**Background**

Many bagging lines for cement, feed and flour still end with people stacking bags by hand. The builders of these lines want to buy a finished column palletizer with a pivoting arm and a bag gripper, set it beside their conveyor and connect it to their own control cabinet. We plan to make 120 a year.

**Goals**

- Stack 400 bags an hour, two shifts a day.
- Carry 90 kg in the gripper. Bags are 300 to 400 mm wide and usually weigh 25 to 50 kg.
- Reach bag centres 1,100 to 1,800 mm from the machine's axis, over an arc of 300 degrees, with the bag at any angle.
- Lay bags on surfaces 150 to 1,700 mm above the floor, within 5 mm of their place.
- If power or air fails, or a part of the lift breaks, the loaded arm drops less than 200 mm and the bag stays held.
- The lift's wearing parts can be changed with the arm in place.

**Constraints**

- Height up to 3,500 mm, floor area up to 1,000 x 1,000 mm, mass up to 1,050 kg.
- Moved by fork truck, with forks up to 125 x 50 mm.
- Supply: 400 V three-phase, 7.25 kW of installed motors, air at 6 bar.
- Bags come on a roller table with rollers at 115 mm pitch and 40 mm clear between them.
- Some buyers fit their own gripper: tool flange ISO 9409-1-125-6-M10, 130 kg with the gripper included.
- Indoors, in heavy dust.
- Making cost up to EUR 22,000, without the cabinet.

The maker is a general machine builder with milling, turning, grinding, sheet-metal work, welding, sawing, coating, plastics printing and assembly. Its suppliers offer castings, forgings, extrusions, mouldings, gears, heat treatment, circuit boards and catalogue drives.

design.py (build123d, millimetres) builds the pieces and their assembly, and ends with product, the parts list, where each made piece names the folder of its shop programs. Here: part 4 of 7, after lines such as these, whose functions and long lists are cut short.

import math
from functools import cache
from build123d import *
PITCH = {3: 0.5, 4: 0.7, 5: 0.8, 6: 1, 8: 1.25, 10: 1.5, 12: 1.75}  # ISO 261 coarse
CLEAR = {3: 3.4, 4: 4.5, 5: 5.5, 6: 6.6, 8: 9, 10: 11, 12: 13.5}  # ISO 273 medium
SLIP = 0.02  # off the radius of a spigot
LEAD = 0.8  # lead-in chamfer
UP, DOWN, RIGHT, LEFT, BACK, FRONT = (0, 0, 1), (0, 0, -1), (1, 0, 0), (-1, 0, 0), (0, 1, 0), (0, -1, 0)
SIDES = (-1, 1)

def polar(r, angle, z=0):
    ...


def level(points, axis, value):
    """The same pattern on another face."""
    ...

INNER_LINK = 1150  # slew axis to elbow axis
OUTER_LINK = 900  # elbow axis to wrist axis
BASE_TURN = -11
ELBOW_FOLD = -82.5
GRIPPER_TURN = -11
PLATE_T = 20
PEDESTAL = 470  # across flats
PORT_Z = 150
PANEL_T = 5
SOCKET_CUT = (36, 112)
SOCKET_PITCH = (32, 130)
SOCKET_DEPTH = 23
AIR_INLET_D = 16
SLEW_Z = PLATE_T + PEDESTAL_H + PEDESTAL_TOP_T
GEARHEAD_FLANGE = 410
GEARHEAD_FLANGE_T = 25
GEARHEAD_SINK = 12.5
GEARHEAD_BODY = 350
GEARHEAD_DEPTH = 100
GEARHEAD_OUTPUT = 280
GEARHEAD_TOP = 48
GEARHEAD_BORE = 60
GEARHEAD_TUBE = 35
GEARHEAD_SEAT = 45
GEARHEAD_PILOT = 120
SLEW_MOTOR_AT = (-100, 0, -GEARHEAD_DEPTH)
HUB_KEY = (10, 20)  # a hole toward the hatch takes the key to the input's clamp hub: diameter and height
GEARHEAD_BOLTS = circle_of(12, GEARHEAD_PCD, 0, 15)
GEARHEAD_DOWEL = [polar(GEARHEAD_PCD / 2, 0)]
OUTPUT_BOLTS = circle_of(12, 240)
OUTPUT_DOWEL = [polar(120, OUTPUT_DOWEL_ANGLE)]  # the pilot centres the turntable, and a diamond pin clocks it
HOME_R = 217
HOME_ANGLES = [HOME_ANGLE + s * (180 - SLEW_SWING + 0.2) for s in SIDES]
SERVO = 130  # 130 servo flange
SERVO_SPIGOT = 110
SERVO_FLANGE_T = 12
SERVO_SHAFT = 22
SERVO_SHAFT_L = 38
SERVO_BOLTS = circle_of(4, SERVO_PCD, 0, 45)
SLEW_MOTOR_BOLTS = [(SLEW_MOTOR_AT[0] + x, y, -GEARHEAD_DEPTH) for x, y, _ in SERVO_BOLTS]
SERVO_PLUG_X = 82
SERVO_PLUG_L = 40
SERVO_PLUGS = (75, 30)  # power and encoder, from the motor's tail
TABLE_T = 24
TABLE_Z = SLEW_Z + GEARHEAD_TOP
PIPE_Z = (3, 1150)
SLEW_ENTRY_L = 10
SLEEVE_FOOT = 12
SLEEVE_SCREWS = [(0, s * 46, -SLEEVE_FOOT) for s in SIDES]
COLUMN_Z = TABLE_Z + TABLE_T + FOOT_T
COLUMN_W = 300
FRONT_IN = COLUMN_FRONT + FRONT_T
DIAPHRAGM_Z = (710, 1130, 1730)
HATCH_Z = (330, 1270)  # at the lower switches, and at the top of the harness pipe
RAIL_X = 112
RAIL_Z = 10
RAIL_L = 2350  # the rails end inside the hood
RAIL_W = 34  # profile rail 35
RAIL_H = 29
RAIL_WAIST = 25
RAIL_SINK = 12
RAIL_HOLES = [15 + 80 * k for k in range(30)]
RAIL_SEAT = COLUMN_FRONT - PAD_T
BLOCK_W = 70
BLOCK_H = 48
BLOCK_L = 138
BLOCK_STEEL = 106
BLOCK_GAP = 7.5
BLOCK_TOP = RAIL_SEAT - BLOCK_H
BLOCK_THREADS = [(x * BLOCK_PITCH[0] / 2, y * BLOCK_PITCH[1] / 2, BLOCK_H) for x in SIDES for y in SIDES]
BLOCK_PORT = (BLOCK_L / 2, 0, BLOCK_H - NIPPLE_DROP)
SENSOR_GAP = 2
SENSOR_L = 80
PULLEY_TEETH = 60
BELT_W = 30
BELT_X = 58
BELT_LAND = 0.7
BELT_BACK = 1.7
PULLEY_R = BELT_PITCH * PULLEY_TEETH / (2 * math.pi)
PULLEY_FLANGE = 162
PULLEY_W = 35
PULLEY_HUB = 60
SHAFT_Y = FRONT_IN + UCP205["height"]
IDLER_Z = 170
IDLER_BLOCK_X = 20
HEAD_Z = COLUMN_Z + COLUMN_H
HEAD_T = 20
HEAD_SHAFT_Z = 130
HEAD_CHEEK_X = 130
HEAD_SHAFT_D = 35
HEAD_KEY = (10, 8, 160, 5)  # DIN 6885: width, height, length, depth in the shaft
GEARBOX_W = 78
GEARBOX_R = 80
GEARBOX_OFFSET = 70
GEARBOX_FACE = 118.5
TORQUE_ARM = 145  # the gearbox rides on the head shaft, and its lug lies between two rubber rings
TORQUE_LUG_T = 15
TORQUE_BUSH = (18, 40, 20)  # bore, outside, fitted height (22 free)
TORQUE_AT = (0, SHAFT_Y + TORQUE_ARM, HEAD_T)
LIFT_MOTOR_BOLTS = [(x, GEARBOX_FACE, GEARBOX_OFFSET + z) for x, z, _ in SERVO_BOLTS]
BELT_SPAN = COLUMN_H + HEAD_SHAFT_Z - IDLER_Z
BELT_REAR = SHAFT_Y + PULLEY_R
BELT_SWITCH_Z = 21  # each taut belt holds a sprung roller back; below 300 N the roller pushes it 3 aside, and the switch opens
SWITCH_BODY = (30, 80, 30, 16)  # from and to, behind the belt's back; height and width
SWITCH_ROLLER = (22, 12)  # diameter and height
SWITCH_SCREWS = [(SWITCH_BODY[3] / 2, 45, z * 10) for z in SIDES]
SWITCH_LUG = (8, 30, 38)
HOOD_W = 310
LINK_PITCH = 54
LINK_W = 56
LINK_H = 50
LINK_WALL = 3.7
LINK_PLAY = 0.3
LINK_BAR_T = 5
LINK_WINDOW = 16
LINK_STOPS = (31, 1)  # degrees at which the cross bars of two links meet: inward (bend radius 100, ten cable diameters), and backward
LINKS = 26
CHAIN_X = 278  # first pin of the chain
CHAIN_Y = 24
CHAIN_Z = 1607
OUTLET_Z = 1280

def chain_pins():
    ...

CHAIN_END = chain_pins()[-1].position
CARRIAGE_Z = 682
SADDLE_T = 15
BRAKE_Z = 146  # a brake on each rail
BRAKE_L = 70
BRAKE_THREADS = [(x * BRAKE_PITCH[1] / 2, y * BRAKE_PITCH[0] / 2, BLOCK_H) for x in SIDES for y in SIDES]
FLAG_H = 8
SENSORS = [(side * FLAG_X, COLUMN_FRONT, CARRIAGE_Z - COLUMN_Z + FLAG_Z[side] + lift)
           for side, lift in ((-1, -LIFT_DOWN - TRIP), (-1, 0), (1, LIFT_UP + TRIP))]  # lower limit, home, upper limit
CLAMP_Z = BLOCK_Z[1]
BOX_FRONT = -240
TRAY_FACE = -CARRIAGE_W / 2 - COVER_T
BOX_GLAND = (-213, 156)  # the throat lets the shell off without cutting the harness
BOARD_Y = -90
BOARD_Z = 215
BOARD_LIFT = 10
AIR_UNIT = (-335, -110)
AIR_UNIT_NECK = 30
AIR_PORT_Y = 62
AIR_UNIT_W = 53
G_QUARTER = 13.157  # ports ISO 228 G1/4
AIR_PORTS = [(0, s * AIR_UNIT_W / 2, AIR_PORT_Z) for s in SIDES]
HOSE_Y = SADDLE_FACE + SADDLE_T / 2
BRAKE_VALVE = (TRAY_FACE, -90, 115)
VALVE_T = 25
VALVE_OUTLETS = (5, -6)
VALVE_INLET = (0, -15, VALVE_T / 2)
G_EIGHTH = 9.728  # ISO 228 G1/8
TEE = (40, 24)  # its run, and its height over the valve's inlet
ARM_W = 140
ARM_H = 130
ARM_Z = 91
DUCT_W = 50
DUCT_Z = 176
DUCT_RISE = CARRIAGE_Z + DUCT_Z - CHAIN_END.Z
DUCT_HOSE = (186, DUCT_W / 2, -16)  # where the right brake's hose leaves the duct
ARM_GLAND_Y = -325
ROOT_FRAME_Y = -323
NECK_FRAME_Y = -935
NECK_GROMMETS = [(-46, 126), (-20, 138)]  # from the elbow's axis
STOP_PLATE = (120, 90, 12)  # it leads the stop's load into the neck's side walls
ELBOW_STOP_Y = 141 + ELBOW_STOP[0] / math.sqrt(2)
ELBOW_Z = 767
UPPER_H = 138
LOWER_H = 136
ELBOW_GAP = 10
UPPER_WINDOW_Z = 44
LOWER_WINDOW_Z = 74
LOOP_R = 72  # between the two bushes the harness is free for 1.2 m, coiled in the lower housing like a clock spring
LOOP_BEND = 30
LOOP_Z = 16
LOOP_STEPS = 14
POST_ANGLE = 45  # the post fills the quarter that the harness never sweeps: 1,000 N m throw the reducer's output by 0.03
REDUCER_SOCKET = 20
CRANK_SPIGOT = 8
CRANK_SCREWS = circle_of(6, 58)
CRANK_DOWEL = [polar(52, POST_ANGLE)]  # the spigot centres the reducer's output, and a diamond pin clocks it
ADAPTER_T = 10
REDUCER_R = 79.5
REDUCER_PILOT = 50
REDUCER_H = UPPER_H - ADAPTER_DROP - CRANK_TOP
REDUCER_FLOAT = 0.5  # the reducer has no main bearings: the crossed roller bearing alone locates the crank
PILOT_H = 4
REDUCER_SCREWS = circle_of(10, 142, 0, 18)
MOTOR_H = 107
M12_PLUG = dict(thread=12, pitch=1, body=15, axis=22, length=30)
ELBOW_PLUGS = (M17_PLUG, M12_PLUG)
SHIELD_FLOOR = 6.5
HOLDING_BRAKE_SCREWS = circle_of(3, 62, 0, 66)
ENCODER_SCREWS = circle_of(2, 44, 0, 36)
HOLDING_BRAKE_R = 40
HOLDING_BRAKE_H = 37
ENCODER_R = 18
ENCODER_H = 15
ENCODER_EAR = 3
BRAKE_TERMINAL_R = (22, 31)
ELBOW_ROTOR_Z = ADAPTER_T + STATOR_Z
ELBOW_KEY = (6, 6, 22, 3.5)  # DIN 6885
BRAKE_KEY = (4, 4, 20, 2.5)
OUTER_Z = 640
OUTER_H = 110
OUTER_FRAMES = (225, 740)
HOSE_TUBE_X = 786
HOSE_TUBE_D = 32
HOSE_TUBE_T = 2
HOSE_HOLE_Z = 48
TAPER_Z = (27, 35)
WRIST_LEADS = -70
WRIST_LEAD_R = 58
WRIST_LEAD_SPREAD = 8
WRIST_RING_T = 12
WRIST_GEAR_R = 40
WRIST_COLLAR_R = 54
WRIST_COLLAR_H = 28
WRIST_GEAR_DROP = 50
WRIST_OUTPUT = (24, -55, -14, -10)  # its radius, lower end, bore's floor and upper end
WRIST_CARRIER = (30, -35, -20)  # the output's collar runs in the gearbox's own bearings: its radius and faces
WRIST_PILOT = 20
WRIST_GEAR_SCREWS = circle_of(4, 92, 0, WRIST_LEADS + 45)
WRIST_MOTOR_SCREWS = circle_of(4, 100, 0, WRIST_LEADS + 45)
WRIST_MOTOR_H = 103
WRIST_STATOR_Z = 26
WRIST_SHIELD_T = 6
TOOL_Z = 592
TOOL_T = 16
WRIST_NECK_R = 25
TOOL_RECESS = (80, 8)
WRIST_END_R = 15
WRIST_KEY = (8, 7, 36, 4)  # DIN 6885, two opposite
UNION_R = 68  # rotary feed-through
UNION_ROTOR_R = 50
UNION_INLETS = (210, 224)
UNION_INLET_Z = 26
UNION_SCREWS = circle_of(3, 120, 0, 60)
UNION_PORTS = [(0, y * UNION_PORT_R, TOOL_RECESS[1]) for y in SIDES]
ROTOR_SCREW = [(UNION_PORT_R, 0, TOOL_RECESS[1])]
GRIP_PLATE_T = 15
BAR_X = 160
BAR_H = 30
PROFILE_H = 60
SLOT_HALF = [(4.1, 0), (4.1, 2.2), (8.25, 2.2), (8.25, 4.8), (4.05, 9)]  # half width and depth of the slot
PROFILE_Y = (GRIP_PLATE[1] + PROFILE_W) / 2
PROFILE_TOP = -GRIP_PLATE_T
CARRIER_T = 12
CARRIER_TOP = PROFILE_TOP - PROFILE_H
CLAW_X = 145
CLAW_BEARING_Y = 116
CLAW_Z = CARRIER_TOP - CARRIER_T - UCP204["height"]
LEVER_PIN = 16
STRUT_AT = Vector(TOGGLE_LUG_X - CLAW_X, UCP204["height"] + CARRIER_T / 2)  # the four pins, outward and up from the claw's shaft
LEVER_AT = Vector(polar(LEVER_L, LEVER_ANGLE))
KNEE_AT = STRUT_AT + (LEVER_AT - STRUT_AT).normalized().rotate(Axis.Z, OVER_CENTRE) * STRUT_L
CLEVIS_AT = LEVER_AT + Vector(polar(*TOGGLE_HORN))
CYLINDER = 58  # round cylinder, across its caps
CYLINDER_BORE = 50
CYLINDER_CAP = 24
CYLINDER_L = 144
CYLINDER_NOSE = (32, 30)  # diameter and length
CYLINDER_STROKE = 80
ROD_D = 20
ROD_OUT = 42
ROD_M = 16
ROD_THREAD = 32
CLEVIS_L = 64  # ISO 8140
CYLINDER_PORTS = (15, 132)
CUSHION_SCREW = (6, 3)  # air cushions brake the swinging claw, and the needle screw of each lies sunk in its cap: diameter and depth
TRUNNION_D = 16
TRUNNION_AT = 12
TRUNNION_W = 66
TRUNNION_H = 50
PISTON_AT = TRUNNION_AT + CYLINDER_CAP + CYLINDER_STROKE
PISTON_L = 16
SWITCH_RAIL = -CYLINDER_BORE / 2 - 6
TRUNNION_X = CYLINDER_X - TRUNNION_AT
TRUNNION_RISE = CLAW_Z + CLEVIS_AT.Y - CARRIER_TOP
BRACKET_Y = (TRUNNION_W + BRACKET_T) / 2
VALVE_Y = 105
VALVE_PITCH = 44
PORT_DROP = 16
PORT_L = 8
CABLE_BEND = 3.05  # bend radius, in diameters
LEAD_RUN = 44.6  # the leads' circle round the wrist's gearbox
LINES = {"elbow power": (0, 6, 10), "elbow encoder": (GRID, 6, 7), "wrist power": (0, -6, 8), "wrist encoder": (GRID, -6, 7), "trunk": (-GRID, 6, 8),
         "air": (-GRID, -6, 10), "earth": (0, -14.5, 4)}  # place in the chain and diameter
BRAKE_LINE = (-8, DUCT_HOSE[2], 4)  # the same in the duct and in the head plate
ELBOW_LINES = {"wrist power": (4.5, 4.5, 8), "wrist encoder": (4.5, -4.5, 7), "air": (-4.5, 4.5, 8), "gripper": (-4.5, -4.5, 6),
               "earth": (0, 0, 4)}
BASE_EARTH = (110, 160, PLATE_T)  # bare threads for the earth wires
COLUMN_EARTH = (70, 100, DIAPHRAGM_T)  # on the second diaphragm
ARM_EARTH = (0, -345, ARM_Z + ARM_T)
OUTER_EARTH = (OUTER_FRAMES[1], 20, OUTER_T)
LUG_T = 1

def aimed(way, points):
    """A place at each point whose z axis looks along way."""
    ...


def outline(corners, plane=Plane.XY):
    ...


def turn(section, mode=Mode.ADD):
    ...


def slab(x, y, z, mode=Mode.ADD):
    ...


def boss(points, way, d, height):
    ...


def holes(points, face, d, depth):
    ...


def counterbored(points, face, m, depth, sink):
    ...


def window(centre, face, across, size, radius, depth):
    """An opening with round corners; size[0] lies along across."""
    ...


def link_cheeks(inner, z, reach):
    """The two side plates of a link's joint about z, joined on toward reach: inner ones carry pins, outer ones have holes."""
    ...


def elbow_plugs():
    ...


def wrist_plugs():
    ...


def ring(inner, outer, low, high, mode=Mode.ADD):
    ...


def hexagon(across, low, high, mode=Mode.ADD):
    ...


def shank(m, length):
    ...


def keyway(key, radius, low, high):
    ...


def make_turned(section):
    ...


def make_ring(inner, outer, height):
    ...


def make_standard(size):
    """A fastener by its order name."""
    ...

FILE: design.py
# ================================================================ bought drives
def make_gearhead_case():
    with BuildPart() as case:
        turn([(GEARHEAD_TUBE + 0.1, -GEARHEAD_DEPTH), (GEARHEAD_BODY / 2 - SLIP, -GEARHEAD_DEPTH, 3), (GEARHEAD_BODY / 2 - SLIP, 0),
              (GEARHEAD_FLANGE / 2, 0, 0.5), (GEARHEAD_FLANGE / 2, GEARHEAD_FLANGE_T, 1),
              (GEARHEAD_OUTPUT / 2 + 0.1, GEARHEAD_FLANGE_T), (GEARHEAD_OUTPUT / 2 + 0.1, -GEARHEAD_SEAT), (GEARHEAD_TUBE + 0.1, -GEARHEAD_SEAT)])
        counterbored(level(GEARHEAD_BOLTS, "z", GEARHEAD_FLANGE_T), UP, 12, GEARHEAD_FLANGE_T, GEARHEAD_SINK)
        holes(GEARHEAD_DOWEL, DOWN, 10, GEARHEAD_FLANGE_T)
        holes([SLEW_MOTOR_AT], DOWN, SERVO_SPIGOT, 5.5)
        holes([SLEW_MOTOR_AT], DOWN, 40.2, GEARHEAD_DEPTH - GEARHEAD_SEAT)
        holes(SLEW_MOTOR_BOLTS, DOWN, 8, 18)
        holes([(-GEARHEAD_BODY / 2, 0, HUB_KEY[1] - GEARHEAD_DEPTH)], LEFT, HUB_KEY[0], GEARHEAD_BODY / 2 + SLEW_MOTOR_AT[0])
        holes(level(SLEEVE_SCREWS, "z", -GEARHEAD_DEPTH), DOWN, 6, 12)
    return case.part


def make_gearhead_output():
    with BuildPart() as output:
        ring(0, GEARHEAD_OUTPUT / 2, -GEARHEAD_SEAT, GEARHEAD_TOP)
        turn([(0, -GEARHEAD_DEPTH), (GEARHEAD_TUBE, -GEARHEAD_DEPTH), (GEARHEAD_TUBE, 0), (GEARHEAD_PILOT / 2 - SLIP, 0),
              (GEARHEAD_PILOT / 2 - SLIP, GEARHEAD_TOP + 4, LEAD), (0, GEARHEAD_TOP + 4)])
        holes([(0, 0, -GEARHEAD_DEPTH)], DOWN, GEARHEAD_BORE, 2 * GEARHEAD_DEPTH)
        holes(level(OUTPUT_BOLTS, "z", GEARHEAD_TOP), UP, 12, 28)
        holes(level(OUTPUT_DOWEL, "z", GEARHEAD_TOP), UP, 10, 21)
    return output.part


def make_input_gear(reach):
    """The gear on a servo's shaft, with its clamp hub; z = 0 is the servo's flange."""
    return make_turned([(SERVO_SHAFT / 2, 6, LEAD), (20, 6), (20, 48), (14, 48), (14, reach), (0, reach), (0, SERVO_SHAFT_L + 2),
                        (SERVO_SHAFT / 2, SERVO_SHAFT_L + 2)])


def make_servo(length):
    corners = [(x * SERVO / 2, y * SERVO / 2) for x, y in ((-1, -1), (1, -1), (1, 1), (-1, 1))]
    with BuildPart() as case:
        extrude(outline([(*c, 15) for c in corners]), -SERVO_FLANGE_T)
        extrude(outline([(*c, 39) for c in corners]), -length)
        ring(0, SERVO_SPIGOT / 2 - SLIP, 0, 5)
        holes([(0, 0, 5)], UP, SERVO_SHAFT + 0.1, 65)
        holes(SERVO_BOLTS, UP, CLEAR[8], SERVO_FLANGE_T)
        for z in SERVO_PLUGS:  # angled plugs M23
            boss([(SERVO / 2, 0, z - length)], RIGHT, 26, SERVO_PLUG_X - SERVO / 2 + 13)
            boss([(SERVO_PLUG_X, 0, z - length)], BACK, 24, SERVO_PLUG_L)
    return case.part


def make_servo_shaft():
    return make_turned([(0, -60), (SERVO_SHAFT / 2, -60), (SERVO_SHAFT / 2, SERVO_SHAFT_L, 1), (0, SERVO_SHAFT_L)])


def make_gearbox_case():
    half, lug, pad = GEARBOX_W / 2, HEAD_T + TORQUE_BUSH[2] - HEAD_SHAFT_Z, (0, GEARBOX_FACE, GEARBOX_OFFSET)
    with BuildPart() as case:
        boss([(-half, 0, 0)], RIGHT, 2 * GEARBOX_R, GEARBOX_W)
        slab((-half, half), (-40, GEARBOX_FACE), (0, GEARBOX_OFFSET + 35))
        slab((-half, half), (50, GEARBOX_FACE), (lug, 0))
        slab((-25, 25), (GEARBOX_FACE, TORQUE_ARM + 25), (lug, lug + TORQUE_LUG_T))
        slab((-SERVO / 2, SERVO / 2), (GEARBOX_FACE - 22, GEARBOX_FACE), (GEARBOX_OFFSET - SERVO / 2, GEARBOX_OFFSET + SERVO / 2))
        holes([(half, 0, 0)], RIGHT, 55.1, GEARBOX_W)
        holes([(12.05, 0, 0)], RIGHT, 112, 24.1)
        for d, depth in ((SERVO_SPIGOT, 5.5), (40.2, 49), (28.2, GEARBOX_FACE + 26)):
            holes([pad], BACK, d, depth)
        holes(LIFT_MOTOR_BOLTS, BACK, 8, 18)
        holes([(0, TORQUE_ARM, lug)], DOWN, TORQUE_BUSH[0] + 6, TORQUE_LUG_T)
    return case.part


def make_gearbox_output():
    half = BELT_X - PULLEY_W / 2
    with BuildPart() as output:
        ring(HEAD_SHAFT_D / 2, 27.5, -half, half)
        ring(20, 55, -12, 12)
        keyway(HEAD_KEY, HEAD_SHAFT_D / 2, -half, half)
    return output.part


def make_pulley(bore, key=None):
    half, tip = PULLEY_W / 2, PULLEY_R - BELT_LAND
    with BuildPart() as pulley:
        with BuildSketch():
            Circle(tip)
            with PolarLocations(tip - 0.9, PULLEY_TEETH):
                Circle(2.6, mode=Mode.SUBTRACT)
            Circle(tip - 10, mode=Mode.SUBTRACT)
        extrude(amount=half - 1.5, both=True)
        for side in SIDES:
            ring(tip - 10, PULLEY_FLANGE / 2, side * (half - 1.5), side * half)
        ring(PULLEY_HUB / 2, tip - 10, -6, 6)
        ring(bore / 2, PULLEY_HUB / 2, -half, half)
        if key:
            keyway(key, bore / 2, -half, half)
    return pulley.part


def make_belt():
    with BuildPart() as belt:
        with BuildSketch(Plane.YZ):
            SlotCenterToCenter(BELT_SPAN, 2 * (PULLEY_R + BELT_BACK), rotation=90)
            SlotCenterToCenter(BELT_SPAN, 2 * (PULLEY_R - BELT_LAND), rotation=90, mode=Mode.SUBTRACT)
        extrude(amount=BELT_W / 2, both=True)
    return belt.part


def rail_section(play):
    half, waist = RAIL_W / 2 + play, RAIL_WAIST / 2 + play
    side = [(half, 0), (half, 7), (waist, 11), (waist, 17), (half, 21), (half, RAIL_H + play, 2.5)]
    return outline(side + [(-y, *rest) for y, *rest in side[::-1]], Plane.YZ)


def make_rail():
    with BuildPart() as rail:
        extrude(rail_section(0), RAIL_L, dir=RIGHT)
        counterbored([(x, 0, RAIL_H) for x in RAIL_HOLES], UP, 8, RAIL_H, RAIL_SINK)
    return rail.part


def runner(steel, length, screws):
    slab((-steel / 2, steel / 2), (-BLOCK_W / 2, BLOCK_W / 2), (BLOCK_GAP, BLOCK_H))
    slab((-length / 2, length / 2), (1 - BLOCK_W / 2, BLOCK_W / 2 - 1), (BLOCK_GAP, BLOCK_H - 1))
    extrude(rail_section(0.03), length, both=True, mode=Mode.SUBTRACT)
    holes(screws, UP, 8, 12)


def make_guide_block():
    with BuildPart() as block:
        runner(BLOCK_STEEL, BLOCK_L, BLOCK_THREADS)
        holes([BLOCK_PORT], RIGHT, 6, 8)
    return block.part


def make_rail_brake():
    with BuildPart() as brake:
        runner(BRAKE_L - 6, BRAKE_L, BRAKE_THREADS)
        boss([(0, 0, BLOCK_H)], UP, 10, 13)  # push-in elbow
        boss([(0, 0, BLOCK_H + SADDLE_T / 2)], BACK, 9, 14)
    return brake.part


def make_reducer_case():
    """z = 0 is the output's face."""
    with BuildPart() as case:
        turn([(62.1, 5), (REDUCER_R, 5, 1), (REDUCER_R, REDUCER_H, 0.5), (REDUCER_PILOT - SLIP, REDUCER_H),
              (REDUCER_PILOT - SLIP, REDUCER_H + PILOT_H, 0.5), (15.1, REDUCER_H + PILOT_H), (15.1, 44), (62.1, 44)])
        holes(level(REDUCER_SCREWS, "z", REDUCER_H), UP, 8, 17)
    return case.part


def make_reducer_output():
    top, floor = 44 - REDUCER_FLOAT, CRANK_SPIGOT + 0.5
    with BuildPart() as output:
        turn([(REDUCER_SOCKET, 0, 1), (62, 0, 0.5), (62, top), (15.1, top), (15.1, floor), (REDUCER_SOCKET, floor)])
        holes(CRANK_SCREWS, DOWN, 10, 19)
        holes(CRANK_DOWEL, DOWN, 8, 11)
    return output.part


def make_reducer_input():
    with BuildPart() as gear:
        turn([(CLEAR[6] / 2, 17), (15, 17), (15, REDUCER_H), (9.5, REDUCER_H, 0.5), (9.5, 21), (CLEAR[6] / 2, 21)])
        keyway(ELBOW_KEY, 9.5, 21, REDUCER_H)
    return gear.part


def make_stator(kit):
    with BuildPart() as stack:
        with BuildSketch():
            Circle(kit["outer"])
            Circle(kit["gap"], mode=Mode.SUBTRACT)
            with PolarLocations(kit["gap"], kit["slots"]):
                Rectangle(2.6, 2, mode=Mode.SUBTRACT)
        extrude(amount=kit["stack"])
    return stack.part


def make_winding(kit):
    """The potted coil ends on one face of the stack."""
    inner, outer = kit["gap"] + 1.5, kit["outer"] - kit["rim"]
    with BuildPart() as coils:
        turn([(inner, 0), (outer, 0), (outer, kit["heads"], 2), (inner, kit["heads"], 2)])
        with Locations((0, 0, kit["heads"])), PolarLocations((inner + outer) / 2, kit["slots"]):
            Box(outer - inner + 2, 1.2, 1.5 * kit["heads"], mode=Mode.SUBTRACT)
    return coils.part


def make_rotor(kit):
    return make_ring(2 * kit["bore"], 2 * kit["gap"] - 1.2, kit["stack"])


def make_holding_brake():
    with BuildPart() as body:
        turn([(10, 0), (HOLDING_BRAKE_R, 0), (HOLDING_BRAKE_R, HOLDING_BRAKE_H, 1), (10, HOLDING_BRAKE_H), (10, 10.5), (26, 10.5), (26, 5), (10, 5)])
        holes(HOLDING_BRAKE_SCREWS, DOWN, CLEAR[4], HOLDING_BRAKE_H)
        holes(level(ENCODER_SCREWS, "z", HOLDING_BRAKE_H), UP, 3, 7)
    return body.part


def make_brake_disc():
    with BuildPart() as disc:
        ring(6, 9.9, 4, 26)
        ring(9, 25.8, 5.05, 10.45)
        keyway(BRAKE_KEY, 6, 4, 26)
    return disc.part


def make_encoder():
    with BuildPart() as body:
        with BuildSketch():
            SlotCenterToCenter(44, 8, rotation=36)
        extrude(amount=ENCODER_EAR)
        ring(0, ENCODER_R, 0, ENCODER_H)
        holes([(0, 0, 0)], DOWN, 14.1, ENCODER_H - 1)
        holes(ENCODER_SCREWS, DOWN, CLEAR[3], ENCODER_EAR)
    return body.part


def make_encoder_hub():
    with BuildPart() as hub:
        ring(4, 7, 1, ENCODER_H - 1.05)
    return hub.part


def make_planetary_case():
    bore, top, (collar, low, high) = WRIST_OUTPUT[0] + 0.1, WRIST_OUTPUT[3], WRIST_CARRIER
    with BuildPart() as case:
        turn([(bore, -WRIST_GEAR_DROP), (WRIST_GEAR_R - SLIP, -WRIST_GEAR_DROP, 1), (WRIST_GEAR_R - SLIP, 0), (WRIST_COLLAR_R, 0, 0.5),
              (WRIST_COLLAR_R, WRIST_COLLAR_H, 1), (WRIST_PILOT, WRIST_COLLAR_H, 0.5),
              (WRIST_PILOT, WRIST_COLLAR_H - 3.5), (12.1, WRIST_COLLAR_H - 3.5), (12.1, top), (bore, top)])
        ring(WRIST_OUTPUT[0], collar + 0.1, low - 0.05, high + 0.05, Mode.SUBTRACT)
        holes(WRIST_GEAR_SCREWS, DOWN, 5, 11)
        holes(level(WRIST_MOTOR_SCREWS, "z", WRIST_COLLAR_H), UP, 4, 10)
        holes([polar(WRIST_COLLAR_R, WRIST_LEADS, WRIST_COLLAR_H / 2)], polar(1, WRIST_LEADS), 8, WRIST_COLLAR_R)  # for the key of the clamp hub
    return case.part


def make_planetary_output():
    (radius, low, floor, top), (width, height, _, depth) = WRIST_OUTPUT, WRIST_KEY
    with BuildPart() as output:
        turn([(WRIST_END_R, low, LEAD), (radius, low), (radius, top), (0, top), (0, floor), (WRIST_END_R, floor)])
        ring(radius - 1, *WRIST_CARRIER)
        reach = WRIST_END_R + height - depth + 0.2
        slab((-reach, reach), (-width / 2, width / 2), (low, floor), Mode.SUBTRACT)
    return output.part


def make_planetary_input():
    low = WRIST_OUTPUT[3] + 0.1
    return make_turned([(0, low), (12, low), (12, WRIST_COLLAR_H - 4), (7, WRIST_COLLAR_H - 4, 0.5), (7, -2), (0, -2)])


def make_union_stator():
    """z = 0 is the tool flange's face."""
    top = OUTER_Z - TOOL_Z
    with BuildPart() as stator:
        turn([(UNION_ROTOR_R + 0.05, TOOL_T + 3), (UNION_R, TOOL_T + 3, 1), (UNION_R, top, 0.5), (UNION_ROTOR_R + 0.05, top)])
        counterbored(level(UNION_SCREWS, "z", TOOL_T + 3), DOWN, 5, top, 9)
        for angle in UNION_INLETS:
            boss([polar(UNION_R - 2, angle, UNION_INLET_Z)], polar(1, angle), 12, 14)
    return stator.part


def make_union_rotor():
    with BuildPart() as rotor:
        ring(WRIST_NECK_R + 0.1, UNION_ROTOR_R, TOOL_T, OUTER_Z - TOOL_Z - 1)
        boss(level(UNION_PORTS, "z", TOOL_T), DOWN, 10.6, TOOL_T - TOOL_RECESS[1] - 1)
        holes(level(ROTOR_SCREW, "z", TOOL_T), DOWN, 4, 12)
    return rotor.part


def make_cylinder():
    """The rod leaves along -x; the origin lies on the trunnions' axis."""
    half, nose, between_caps = CYLINDER / 2, CYLINDER_NOSE[1], (TRUNNION_AT + CYLINDER_CAP, TRUNNION_AT + CYLINDER_L - CYLINDER_CAP)
    with BuildPart() as barrel:
        boss([(TRUNNION_AT, 0, 0)], RIGHT, CYLINDER_BORE + 4, CYLINDER_L)
        boss([(TRUNNION_AT + x, 0, 0) for x in (0, CYLINDER_L - CYLINDER_CAP)], RIGHT, CYLINDER, CYLINDER_CAP)
        boss([(TRUNNION_AT, 0, 0)], LEFT, *CYLINDER_NOSE)
        slab((-TRUNNION_AT, TRUNNION_AT), (0.5 - TRUNNION_W / 2, TRUNNION_W / 2 - 0.5), (-TRUNNION_H / 2, TRUNNION_H / 2))
        slab(between_caps, (SWITCH_RAIL, -CYLINDER_BORE / 2 - 1), (-5, 5))
        boss([(0, -BRACKET_Y - 8, 0)], BACK, TRUNNION_D - 0.05, 2 * BRACKET_Y + 16)
        boss([(TRUNNION_AT + x, half - 1, 0) for x in CYLINDER_PORTS], BACK, 12, 15)  # push-in throttles
        holes([(TRUNNION_AT + x, 0, half) for x in CYLINDER_PORTS], UP, *CUSHION_SCREW)
        holes([(TRUNNION_AT - nose, 0, 0)], LEFT, ROD_D + 0.06, nose + CYLINDER_CAP)
        holes([(PISTON_AT - CYLINDER_STROKE, 0, 0)], LEFT, CYLINDER_BORE, CYLINDER_STROKE + PISTON_L)
        slab(between_caps, (SWITCH_RAIL, SWITCH_RAIL + 3.5), (-2.5, 2.5), Mode.SUBTRACT)  # the switch's slot
    return barrel.part


def make_piston_rod():
    shoulder = TRUNNION_AT - ROD_OUT
    with BuildPart() as rod:
        boss([(shoulder, 0, 0)], LEFT, ROD_M, ROD_THREAD)
        boss([(shoulder, 0, 0)], RIGHT, ROD_D, PISTON_AT - shoulder)
        boss([(PISTON_AT, 0, 0)], RIGHT, CYLINDER_BORE - 0.06, PISTON_L)
    return rod.part


def make_clevis():
    """Its origin lies on the pin."""
    with BuildPart() as clevis:
        slab((-LEVER_PIN - 3, CLEVIS_L - 24), (-LEVER_PIN, LEVER_PIN), (-LEVER_PIN, LEVER_PIN))
        chamfer(clevis.edges().filter_by(Axis.Y).group_by(Axis.X)[0], 8)
        boss([(CLEVIS_L, 0, 0)], LEFT, 26, 24)
        slab((-LEVER_PIN - 3, CLEVIS_L - ROD_THREAD), (-LEVER_PIN / 2 - 0.1, LEVER_PIN / 2 + 0.1), (-LEVER_PIN, LEVER_PIN), Mode.SUBTRACT)
        holes([(0, LEVER_PIN, 0)], BACK, LEVER_PIN, 2 * LEVER_PIN)
        holes([(CLEVIS_L, 0, 0)], RIGHT, ROD_M, ROD_THREAD)
    return clevis.part


def make_clevis_pin():
    r = LEVER_PIN / 2 - 0.03
    return make_turned([(0, -LEVER_PIN - 4), (r, -LEVER_PIN - 4, LEAD), (r, -LEVER_PIN - 1.45), (6, -LEVER_PIN - 1.45), (6, -LEVER_PIN - 0.1),
                        (r, -LEVER_PIN - 0.1), (r, LEVER_PIN), (10, LEVER_PIN), (10, LEVER_PIN + 3, LEAD), (0, LEVER_PIN + 3)])


def make_e_clip():
    with BuildPart() as clip:
        ring(6, 11.5, 0, 1.3)
        slab((0, 12), (-5.1, 5.1), (0, 1.3), Mode.SUBTRACT)
    return clip.part


def make_slot_nut():
    side = [(4, 0.4), (4, SLOT_HALF[1][1]), (6.8, SLOT_HALF[1][1]), (6.8, 4.6), (3.6, 7.6)]
    with BuildPart() as nut:
        extrude(outline(side + [(-y, z) for y, z in side[::-1]], Plane.YZ), 11, both=True)
        holes([(0, 0, 0)], DOWN, 6, 8)
    return nut.part


def make_chain_link():
    """The ends of its cross bars are the stops that set the bend radius."""
    middle, half, bar = -LINK_PITCH / 2, LINK_W / 2 - 2 * LINK_WALL - 2 * LINK_PLAY, LINK_H / 2 - LINK_BAR_T
    with BuildPart() as link:
        link_cheeks(False, 0, middle - 1.5)
        link_cheeks(True, -LINK_PITCH, middle + 1.5)
        for side, stop in zip(SIDES, LINK_STOPS):
            gap = LINK_H / 2 * math.tan(math.radians(stop / 2))
            slab((side * (half + 1), side * LINK_W / 2), (-LINK_H / 2, LINK_H / 2), (middle - 1.5, middle + 1.5))
            slab((-half, half), (side * bar, side * LINK_H / 2), (gap - LINK_PITCH, -gap))
            slab((-half - 1, half + 1), (side * bar, side * LINK_H / 2), (gap - LINK_PITCH, middle))
        holes([(0, LINK_H / 2, middle)], BACK, LINK_WINDOW, LINK_H)
    return link.part


# ================================================================ bought electrics and air
def make_panel_socket():
    with BuildPart() as socket:
        for size, z, height in (((43, 142), 0, 5), ((43, 120), 0, 28), ((SOCKET_CUT[0] - 2, SOCKET_CUT[1] - 2), -SOCKET_DEPTH, SOCKET_DEPTH)):
            with BuildSketch(Plane.XY.offset(z)):
                RectangleRounded(*size, 4)
            extrude(amount=height)
        window((0, 0, 28), UP, RIGHT, (35, 112), 2, 12)
        holes([(x * SOCKET_PITCH[0] / 2, y * SOCKET_PITCH[1] / 2, 0) for x in SIDES for y in SIDES], DOWN, CLEAR[4], 5)
    return socket.part


def make_air_inlet():
    with BuildPart() as inlet:
        turn([(4, -22), (AIR_INLET_D / 2, -22, LEAD), (AIR_INLET_D / 2, 7), (6, 7), (6, 14), (4.8, 15), (4.8, 19), (6, 20), (6, 28, 1), (4, 28)])
        hexagon(22, 0, 7)
        holes([(0, 0, 7)], UP, 8, 7)
    return inlet.part


def make_proximity_switch():
    return make_turned([(0, -SENSOR_L), (4, -SENSOR_L, 0.6), (4, 0, 0.6), (0, 0)])


def make_roller_switch():
    """Its roller touches the plane y = 0."""
    (near, far, height, width), (roller, rise) = SWITCH_BODY, SWITCH_ROLLER
    axle, pivot = Vector(roller / 2, rise), Vector(near + 4, -8)
    with BuildPart() as switch:
        with BuildSketch(Plane.YZ):
            with Locations(((near + far) / 2, 0)):
                RectangleRounded(far - near, height, 2)
        extrude(amount=width / 2, both=True)
        with BuildSketch(Plane.YZ):
            SlotCenterPoint((axle + pivot) / 2, axle, 9)
        extrude(amount=6, both=True)
        boss([(-4, axle.X, axle.Y)], RIGHT, roller, 8)
        holes(SWITCH_SCREWS, RIGHT, CLEAR[4], width)
    return switch.part


def make_motor_socket(size):
    with BuildPart() as socket:
        turn(shank(size["thread"], 7) + [(size["thread"] / 2, 13), (0, 13)])
        hexagon(size["body"], 0, 4)
    return socket.part

def make_motor_plug(size):
    bore, nut, top = size["thread"] / 2, size["body"] / 2, size["axis"] + size["body"] / 2 - 0.5
    with BuildPart() as plug:
        turn([(bore, 5), (nut, 5, 0.5), (nut, 15), (nut - 0.5, 15), (nut - 0.5, top, 2), (0, top), (0, 13), (bore, 13)])
        boss([(0, 0, size["axis"])], RIGHT, size["body"] - 2, size["length"])
    return plug.part


def make_filter_regulator():
    with BuildPart() as unit:
        slab((-20, 20), (-AIR_UNIT_W / 2, AIR_UNIT_W / 2), (-42, 0))
        turn([(0, -140), (5, -140), (5, -128), (18, -128, 8), (18, -42), (AIR_UNIT_NECK / 2, -42), (AIR_UNIT_NECK / 2, 14), (13, 14), (13, 45, 2),
              (0, 45)])
        slab((20, 48), (-15, 15), (-38, -8))  # pressure switch with its gauge
        for side, port in zip(SIDES, AIR_PORTS):
            holes([port], (0, side, 0), G_QUARTER, 11)
    return unit.part


def make_brake_terminal():
    with BuildPart() as terminal:
        slab(BRAKE_TERMINAL_R, (-4, 4), (0, 11))
        chamfer(terminal.edges().group_by(Axis.Z)[-1], 0.8)
    return terminal.part


def make_air_elbow():
    """Its stud points to -z, its push-in mouth to +x."""
    reach = AIR_PORT_Y - AIR_UNIT_W / 2
    with BuildPart() as elbow:
        turn([(0, -8), (G_QUARTER / 2, -8), (G_QUARTER / 2, 0), (8, 0), (8, reach), (0, reach)])
        with BuildSketch():
            RegularPolygon(8.5, 6, major_radius=False)
        extrude(amount=7)
        boss([(-9, 0, reach)], RIGHT, 18, 29)
    return elbow.part


def make_brake_valve():
    with BuildPart() as valve:
        slab((-22, 22), (-15, 15), (0, VALVE_T))
        slab((-55, -22), (-12, 30), (1, VALVE_T - 1))  # coil and plug
        boss([(22, y, VALVE_T / 2) for y in VALVE_OUTLETS], RIGHT, 9, 10)
        holes([VALVE_INLET], FRONT, G_EIGHTH, 8)
        holes([(s * 15, 0, 0) for s in SIDES], DOWN, CLEAR[4], VALVE_T)
    return valve.part


def make_air_tee():
    """Its stud, with the check valve, points to -z, and its run lies along x."""
    run, height = TEE
    with BuildPart() as tee:
        turn(shank(G_EIGHTH, 6) + [(6.5, 0), (6.5, height), (0, height)])
        hexagon(14, 0, 10)
        boss([(-run / 2, 0, height)], RIGHT, 18, run)
    return tee.part


def make_under_plate_unit(size, ports, d):
    """A block that hangs under the gripper plate, its ports toward -y."""
    with BuildPart() as unit:
        slab((-size[0] / 2, size[0] / 2), (-size[1] / 2, size[1] / 2), (-size[2], 0))
        fillet(unit.edges().filter_by(Axis.Z), 3)
        boss([(x, -size[1] / 2, -PORT_DROP) for x in ports], FRONT, d, PORT_L)
        holes([(s * VALVE_PITCH / 2, 0, 0) for s in SIDES], UP, CLEAR[4], size[2])
    return unit.part


def make_cylinder_switch():
    with BuildPart() as switch:
        slab((PISTON_AT - 16, PISTON_AT + 12), (SWITCH_RAIL - 1.5, SWITCH_RAIL + 3.5), (-2.5, 2.5))
    return switch.part


def make_tube_cap():
    bore = HOSE_TUBE_D / 2 - HOSE_TUBE_T
    ribs = [corner for z in (-12, -8, -4) for corner in ((bore - 1, z), (bore + 0.2, z + 1), (bore + 0.2, z + 1.4), (bore - 1, z + 1.4))]
    return make_turned([(bore - 2.2, -12), *ribs, (bore - 1, 0), (HOSE_TUBE_D / 2, 0), (HOSE_TUBE_D / 2, 1.6, 0.8), (0, 1.6), (0, 0),
                        (bore - 2.2, 0)])


# ================================================================ frames of the links
BASE = Rot(0, 0, BASE_TURN)
PEDESTAL_REAR = BASE * Pos(0, 0, PLATE_T) * Rot(0, 0, 180)
PANEL = PEDESTAL_REAR * Location(Plane((0, -PEDESTAL / 2 - PANEL_T, PORT_Z), RIGHT, FRONT))
SLEW = BASE * Pos(0, 0, SLEW_Z)
SLEW_MOTOR, SLEW_STOP = SLEW * Pos(SLEW_MOTOR_AT) * Rot(0, 0, -90), SLEW * Pos(0, 0, GEARHEAD_FLANGE_T)
HOMES = [BASE * Pos(polar(HOME_R, angle, TABLE_Z - SENSOR_GAP)) for angle in HOME_ANGLES]
TABLE, FOOT, COLUMN, HEAD, CARRIAGE = (Pos(0, 0, z) for z in (TABLE_Z, TABLE_Z + TABLE_T, COLUMN_Z, HEAD_Z, CARRIAGE_Z))
HATCHES, DIAPHRAGMS = ([COLUMN * Pos(0, 0, z) for z in heights] for heights in (HATCH_Z, DIAPHRAGM_Z))
SLEEVE = SLEW * Pos(0, 0, -GEARHEAD_DEPTH)
RAILS = [COLUMN * Location(Plane((s * RAIL_X, RAIL_SEAT, RAIL_Z), UP, FRONT)) for s in SIDES]
ON_RAIL = CARRIAGE_Z - COLUMN_Z - RAIL_Z
GEAR = HEAD * Pos(0, SHAFT_Y, HEAD_SHAFT_Z)
HEAD_SHAFT, IDLER_SHAFT = GEAR * Location(Plane((0, 0, 0), UP, RIGHT)), COLUMN * Location(Plane((0, SHAFT_Y, IDLER_Z), UP, RIGHT))
FLANGE_UNITS = [GEAR * Location(Plane((s * HEAD_CHEEK_X, 0, 0), UP, (-s, 0, 0))) for s in SIDES]
IDLER_UNITS = [COLUMN * Location(Plane((s * IDLER_BLOCK_X, FRONT_IN, IDLER_Z), (0, 0, s), BACK)) for s in SIDES]
LIFT_MOTOR = GEAR * Location(Plane((0, GEARBOX_FACE, GEARBOX_OFFSET), LEFT, FRONT))
LIFT_SWITCHES = [COLUMN * Location(Plane((x, BLOCK_TOP + FLAG_H + SENSOR_GAP, z), UP, FRONT)) for x, _, z in SENSORS]
BELT_SWITCHES = [HEAD * Pos(s * BELT_X, BELT_REAR + BELT_BACK, HEAD_T + BELT_SWITCH_Z) for s in SIDES]
SWITCH_LUGS = [at * Pos(-s * (SWITCH_BODY[3] + SWITCH_LUG[0]) / 2, SWITCH_SCREWS[0][1], -BELT_SWITCH_Z) for s, at in zip(SIDES, BELT_SWITCHES)]
TORQUE = HEAD * Pos(TORQUE_AT)
CLAMPS = [CARRIAGE * Pos(s * BELT_X, 0, CLAMP_Z) * Rot(0, 90 - 90 * s, 0) for s in SIDES]
SHAFT_CAPS = [GEAR * Location(Plane((s * HOOD_W / 2, 0, 0), UP, (s, 0, 0))) for s in SIDES]
BOARD_AT = CARRIAGE * Location(Plane((TRAY_FACE - BOARD_LIFT, BOARD_Y, BOARD_Z), FRONT, LEFT))
VALVE_AT, AIR_AT = CARRIAGE * Location(Plane(BRAKE_VALVE, FRONT, LEFT)), CARRIAGE * Pos(*AIR_UNIT, 0)
ARM_TOP, DUCT = CARRIAGE * Pos(0, 0, ARM_Z + ARM_H), CARRIAGE * Pos(0, CHAIN_END.Y, DUCT_Z)
NECK, ELBOW = CARRIAGE * Pos(0, -INNER_LINK, ARM_Z), Pos(0, -INNER_LINK, ELBOW_Z)
STOP_POST = NECK * Pos(0, ELBOW_STOP_Y, -STOP_PLATE[2]) * Rot(0, 0, 45)
ELBOW_FLANGE = ELBOW * Pos(0, 0, UPPER_H)
ELBOW_MOTOR, ELBOW_STATOR = ELBOW_FLANGE * Pos(0, 0, ADAPTER_T), ELBOW_FLANGE * Pos(0, 0, ELBOW_ROTOR_Z)
ELBOW_SHIELD = ELBOW_MOTOR * Pos(0, 0, MOTOR_H)
ELBOW_BRAKE = ELBOW_SHIELD * Pos(0, 0, SHIELD_FLOOR)
ELBOW_ENCODER = ELBOW_BRAKE * Pos(0, 0, HOLDING_BRAKE_H)
CRANK = ELBOW * Rot(0, 0, 270 + ELBOW_FOLD)
POST = CRANK * Rot(0, 0, -POST_ANGLE)
LOWER, OUTER = CRANK * Pos(0, 0, -ELBOW_GAP - LOWER_H), CRANK * Pos(0, 0, OUTER_Z - ELBOW_Z)
HOSE_TUBE, WRIST = OUTER * Pos(HOSE_TUBE_X, -(ARM_W + HOSE_TUBE_D) / 2, 0), OUTER * Pos(OUTER_LINK, 0, 0)
WRIST_RING = WRIST * Pos(0, 0, OUTER_H)
WRIST_GEAR = WRIST_RING * Pos(0, 0, WRIST_RING_T)
WRIST_MOTOR = WRIST_GEAR * Pos(0, 0, WRIST_COLLAR_H)
WRIST_STATOR, WRIST_SHIELD = WRIST_MOTOR * Pos(0, 0, WRIST_STATOR_Z), WRIST_MOTOR * Pos(0, 0, WRIST_MOTOR_H)
WRIST_CAP = WRIST_SHIELD * Pos(0, 0, WRIST_SHIELD_T)
ELBOW_SOCKETS, WRIST_SOCKETS = [ELBOW_MOTOR * at for at in elbow_plugs()], [WRIST_MOTOR * at for at in wrist_plugs()]
TAPERS = [WRIST * Pos(0, 0, TAPER_Z[0]) * Rot(180, 0, 0), WRIST * Pos(0, 0, TAPER_Z[1])]
UNION = WRIST * Pos(0, 0, TOOL_Z - OUTER_Z)
GRIP = Pos(UNION.position) * Rot(0, 0, GRIPPER_TURN)
HALVES = [GRIP, GRIP * Rot(0, 0, 180)]
BARS = [half * Pos(BAR_X, 0, PROFILE_TOP - BAR_H) for half in HALVES]
PROFILES = [half * Pos(0, -PROFILE_Y, PROFILE_TOP - PROFILE_H / 2) for half in HALVES]
CARRIERS, CLAWS = [half * Pos(0, 0, CARRIER_TOP) for half in HALVES], [half * Pos(CLAW_X, 0, CLAW_Z) for half in HALVES]
CLAW_UNITS = [carrier * Location(Plane((CLAW_X, s * CLAW_BEARING_Y, -CARRIER_T), (s, 0, 0), DOWN)) for carrier in CARRIERS for s in SIDES]
CYLINDERS = [carrier * Pos(TRUNNION_X, 0, TRUNNION_RISE) for carrier in CARRIERS]
LINKAGES = [claw * Plane.XZ.location for claw in CLAWS]
CLEVISES, LEVER_PINS, KNEES, STRUT_PINS = ([claw * Pos(at.X, 0, at.Y) for claw in CLAWS] for at in (CLEVIS_AT, LEVER_AT, KNEE_AT, STRUT_AT))
TOGGLE_PINS = [at for pins in zip(CLEVISES, LEVER_PINS, KNEES, STRUT_PINS) for at in pins]
VALVE_UNDER, DISTRIBUTOR_UNDER = (half * Pos(0, VALVE_Y, -GRIP_PLATE_T) for half in HALVES)
TRIM_FRAMES = [ARM_TOP * Pos(0, NECK_FRAME_Y, 0)] + [OUTER * Pos(x, 0, OUTER_H) * Rot(0, 0, 90) for x in OUTER_FRAMES]
ROOT_TRIM = ARM_TOP * Pos(0, ROOT_FRAME_Y, 0)
CHAIN = chain_pins()
EARTHS = [(BASE * Pos(BASE_EARTH), (180, 270)), (DIAPHRAGMS[1] * Pos(COLUMN_EARTH), (180, 270)), (CARRIAGE * Pos(ARM_EARTH), (90, 270)),
          (OUTER * Pos(OUTER_EARTH), (180,))]  # each with the ways of its lugs
LUGS = [at * Pos(0, 0, k * LUG_T) * Rot(0, 0, way) for at, ways in EARTHS for k, way in enumerate(ways)]

# ================================================================ bookkeeping of the copies
PLACES, STANDARD = {}, {}


def copies(name, shape, *places):
    PLACES[name] = places
    return [at * shape for at in places]


def fasteners(name, size, *places):
    STANDARD[name] = size
    return copies(name, make_standard(size), *places)


def on(frames, way, points, rise=0):
    """Places on a face of each frame, risen along its normal."""
    return [frame * at * Pos(0, 0, rise) for frame in (frames if isinstance(frames, list) else [frames]) for at in aimed(way, points)]


def every(*names):
    """A piece's name stands for all of its copies."""
    return [copy for name in names for copy in ([f"{name}-{k + 1}" for k in range(len(PLACES[name]))] if name in PLACES else [name])]


def share(k, parts, *names):
    """The k-th of so many equal shares of each piece's copies."""
    return [copy for name in names for n, copy in enumerate(every(name)) if n * parts // len(PLACES[name]) == k]


def place_of(copy):
    name, number = copy.rsplit("-", 1)
    return PLACES[name][int(number) - 1]


def numbers(vector):
    return [round(v, 4) + 0 for v in vector]


def point(frame, *at):
    return numbers((frame * Pos(*at)).position)


def heading(frame, way):
    return numbers((frame * Pos(way)).position - frame.position)


def put(names, way, travel):
    """The first copy's own axes give the way from which they all come."""
    moved = every(*names.split(", ")) if isinstance(names, str) else names
    return [{"put": moved, "from": heading(place_of(moved[0]), way), "travel": travel}]


def each(names, way, travel):
    """Copy by copy along its own axis; those that come the same way go in one step."""
    steps = []
    for name in names.split(", ") if isinstance(names, str) else [names]:
        ways = {}
        for copy in every(name) if isinstance(name, str) else name:
            ways.setdefault(tuple(heading(place_of(copy), way)), []).append(copy)
        steps += [{"put": moved, "from": list(way), "travel": travel} for way, moved in ways.items()]
    return steps


def drive_in(names, travel=70):
    return each(names, UP, travel)


def threaded_in(name):
    return [{"put": [copy], "in_place": "threaded"} for copy in every(name)]


def group(name, steps, way, travel):
    """Built aside, then brought in along a way of the product."""
    return [{"group": name, "steps": [{"put": steps[0]["put"]}] + steps[1:]}, {"put": ["@" + name], "from": list(way), "travel": travel}]


def joined(how, *pairs):
    """Each pair joins the copies of its first name, share by share, to those of its second."""
    joins = []
    for first, second in pairs:
        a, b = every(first), every(second)
        joins += [[copy, b[n * len(b) // len(a)], how] for n, copy in enumerate(a)]
    return joins


def female(points, way, d, depth, pitch=None):
    return [{"male": False, "d": d, "pitch": pitch or PITCH[d], "from": numbers(p), "to": numbers(Vector(p) - Vector(way) * depth)} for p in points]


def male(d, start, end, pitch=None):
    return [{"male": True, "d": d, "pitch": pitch or PITCH[d], "from": [0, 0, start], "to": [0, 0, end]}]


def bought(name, material, finish, grams, threads=None):
    return {"bought": name, "material": material, "finish": finish, "grams": grams} | ({"threads": threads} if threads else {})


def hinge(name, base, moves, frame, way=UP, **more):
    return {"name": name, "type": "hinge", "on": base, "moves": moves, "at": point(frame, 0, 0, 0), "axis": heading(frame, way)} | more


# ================================================================ the harness
def via(body, frame, *corners):
    return [(body, (frame * Pos(corner)).position) for corner in corners]


def held(body, frame, at, way):
    return [(body, (frame * Pos(at)).position, Vector(heading(frame, way)).normalized())]


def cable(d, finish, corners):
    """Straight from corner to corner, each rounded to three diameters; a held point has its own heading."""
    through = []
    for k, (body, at, *way) in enumerate(corners):
        ways = [(b[1] - a[1]).normalized() for a, b in zip(corners[max(k - 1, 0):k + 1], corners[max(k - 1, 0) + 1:k + 2])]
        if way or len(ways) == 1 or ways[0].get_angle(ways[1]) < 0.5:
            through.append((body, at, (way or ways)[0]))
            continue
        half, radius = math.radians(ways[0].get_angle(ways[1]) / 2), CABLE_BEND * d
        middle = (body, at + (ways[1] - ways[0]).normalized() * radius * (1 / math.cos(half) - 1), (ways[0] + ways[1]).normalized())
        through += [(body, at - ways[0] * radius * math.tan(half), ways[0]), *[middle] * (half > 0.5),
                    (body, at + ways[1] * radius * math.tan(half), ways[1])]
    return {"d": d, "finish": finish, "through": [[body, numbers(at), numbers(way)] for body, at, way in through]}


def from_panel(x, z, *corners):
    """From the back of a socket, in the base's frame."""
    start = PEDESTAL / 2 + PANEL_T - SOCKET_DEPTH
    return via("base", BASE, (x, start, z), (x, start - 50, z), *corners)


def up_the_pipe(x, y):
    """Twisting between the entries at the sleeve's foot and the pipe's top."""
    way = held("base", SLEEVE, (x, y, -SLEEVE_FOOT), UP) + held("base", SLEEVE, (x, y, 0), UP)
    return way + held("column", COLUMN, (x, y, PIPE_Z[1] - SLEW_ENTRY_L), UP)


def through_slew(pin, x, y):
    return from_panel(*pin, (x, 75, pin[1]), (x, y, pin[1])) + up_the_pipe(x, y)


def through_chain(pin, a, b):
    """Up the column, behind a belt tube and out of its side, down the energy chain and into the duct; without a pin it starts in the column."""
    top, behind = OUTLET_Z + b, CHAIN_Y + a + 12
    way = through_slew(pin, -b, a) + via("column", COLUMN, (-b, a, PIPE_Z[1] + 30), (-b, behind, OUTLET_Z - 55), (-b, behind, top),
                                         (BELT_X + 30, behind, top)) if pin else []
    way += via("column", COLUMN, (COLUMN_W / 2 - 25, CHAIN_Y + a, top), (CHAIN_X + b, CHAIN_Y + a, top),
               (CHAIN_X + b, CHAIN_Y + a, CHAIN_Z - COLUMN_Z + LINK_PITCH / 2))
    for k in range(LINKS):
        way += held(f"link {k + 1}", CHAIN[k], (b, a, -LINK_PITCH / 2), DOWN)
    return way + held("carriage", Pos(CHAIN_END), (b, -a, LINK_PITCH / 2 - 4), UP) + via("carriage", Pos(CHAIN_END), (b, -a, DUCT_RISE + b))


def along_arm(pin, line, x):
    a, b, _ = LINES[line]
    return through_chain(pin, a, b) + via("carriage", CARRIAGE, (x, CHAIN_END.Y - a, DUCT_Z + b), (x, -450, DUCT_Z + b))


def into_plug(body, socket, size, run):
    return via(body, socket, (size["length"] + run, 0, size["axis"]), (size["length"], 0, size["axis"]))


def to_elbow_motor(k):
    x, y = NECK_GROMMETS[k]
    way = via("carriage", NECK, (x, y + 150, DUCT_Z - ARM_Z + 6), (x, y, DUCT_Z - ARM_Z + 6), (x, y, ARM_H + 20))
    return way + into_plug("carriage", ELBOW_SOCKETS[k], ELBOW_PLUGS[k], 17)


def through_elbow(line):
    """In at the crank's window, down its pivot, nearly twice round the lower housing and out along the outer arm."""
    x, row, _ = ELBOW_LINES[line]
    z, low, high = UPPER_WINDOW_Z + row, LOOP_Z - x, LOWER_WINDOW_Z - x
    turn_in, out = (LOOP_R**2 - LOOP_BEND**2) / (2 * LOOP_R), math.sqrt(LOOP_R**2 + 2 * LOOP_R * LOOP_BEND)
    first, last = math.degrees(math.atan2(turn_in, LOOP_BEND)), 720 - math.degrees(math.atan2(LOOP_BEND, out))
    way = via("carriage", ELBOW, (x, 450, z), (x, -row, z), (x, -row, z - 32))
    for angle in (180, 225, 270):
        u, v, _ = polar(LOOP_BEND + x, angle)
        way += held("outer arm", LOWER, (LOOP_BEND + u, row, LOOP_Z + LOOP_BEND + v), (-v, 0, u))
    way += held("outer arm", LOWER * Pos(LOOP_BEND, turn_in, low), polar(turn_in - row, first / 2 - 45), polar(1, first / 2 + 45))
    for k in range(LOOP_STEPS + 1):
        angle, climb = first + (last - first) * k / LOOP_STEPS, (high - low) / math.radians(last - first) * (0 < k < LOOP_STEPS)
        way += held("outer arm", LOWER, polar(LOOP_R - row, angle, low + (high - low) * k / LOOP_STEPS), polar(LOOP_R - row, angle + 90, climb))
    return way + held("outer arm", LOWER, (out, row, high), RIGHT) + via("outer arm", LOWER, (170, row, high))


def to_wrist_motor(k, y, z):
    """Through the passage, round the gearbox and up the ring's hole."""
    turned = WRIST * Rot(0, 0, WRIST_LEADS)
    hole = Vector(WRIST_LEAD_R, SIDES[k] * WRIST_LEAD_SPREAD, 0)
    leaves = math.degrees(math.atan2(hole.Y, hole.X) - math.acos(LEAD_RUN / hole.length))
    way = via("outer arm", OUTER, (450, y, LOWER_WINDOW_Z - 23), (700, -5, z)) + held("outer arm", WRIST, (-66, -5, z), RIGHT)
    for angle in (206 - WRIST_LEADS, 228 - WRIST_LEADS, leaves):
        way += held("outer arm", turned, polar(LEAD_RUN, angle, z), polar(1, angle + 90))
    way += via("outer arm", turned, (hole.X, hole.Y, z), (hole.X, hole.Y, OUTER_H + WRIST_RING_T + 20))
    return way + into_plug("outer arm", WRIST_SOCKETS[k], M12_PLUG, 15)


def to_union(k, x, y):
    """Out through the hose tube to the rotary feed-through."""
    way = via("outer arm", OUTER, (330, y, LOWER_WINDOW_Z - 14), (HOSE_TUBE_X + x, y, HOSE_HOLE_Z + 4))
    way += via("outer arm", HOSE_TUBE, (x, -4, HOSE_HOLE_Z + 4), (x, -4, TOOL_Z + UNION_INLET_Z - OUTER_Z))
    return way + via("outer arm", UNION, polar(UNION_R + 26, UNION_INLETS[k], UNION_INLET_Z), polar(UNION_R + 12, UNION_INLETS[k], UNION_INLET_Z))


def to_box(side, row):
    """Between the arm's grommet and the box's, from the arm outward."""
    y, z = ARM_GLAND_Y + 5 * side, BOX_GLAND[1] + 5 * row
    return via("carriage", CARRIAGE, (-ARM_W / 2 - 10, y, z), (BOX_GLAND[0] + 5 * side, y, z), (BOX_GLAND[0] + 5 * side, BOX_FRONT + 10, z))


def into_box(pin, line, row):
    a, b, _ = LINES[line]
    return through_chain(pin, a, b) + via("carriage", DUCT, (10, -a, b)) + via("carriage", CARRIAGE,
        (-42, ARM_GLAND_Y + 5, BOX_GLAND[1] + 5 * row)) + to_box(1, row)


def out_of_box(row):
    return to_box(-1, row)[::-1] + via("carriage", CARRIAGE, (-35, ARM_GLAND_Y - 5, BOX_GLAND[1] + 5 * row), (-35, -450, BOX_GLAND[1] + 5 * row))


def to_brake(side):
    """From a rail brake's outlet on the valve; the right one is reached through the arm and the duct."""
    y, z, low = VALVE_OUTLETS[side > 0], VALVE_T / 2, BOX_GLAND[1] - 12
    way = via("carriage", VALVE_AT, (32, y, z), (48, y, z), (75, y, 25))
    if side < 0:
        way += via("carriage", CARRIAGE, (TRAY_FACE - 25, HOSE_Y, BRAKE_Z))
    else:
        way += via("carriage", CARRIAGE, (BOX_GLAND[0], BOX_FRONT + 20, low), (BOX_GLAND[0], ARM_GLAND_Y, low), (-40, ARM_GLAND_Y, low))
        way += via("carriage", DUCT, (40, -BRAKE_LINE[0], DUCT_HOSE[2]), (DUCT_HOSE[0], -BRAKE_LINE[0], DUCT_HOSE[2]),
                   (DUCT_HOSE[0], DUCT_W / 2 + 10, DUCT_HOSE[2]))
        way += via("carriage", CARRIAGE, (DUCT_HOSE[0], HOSE_Y, BRAKE_Z))
    return way + via("carriage", CARRIAGE, (side * (RAIL_X + 14), HOSE_Y, BRAKE_Z))
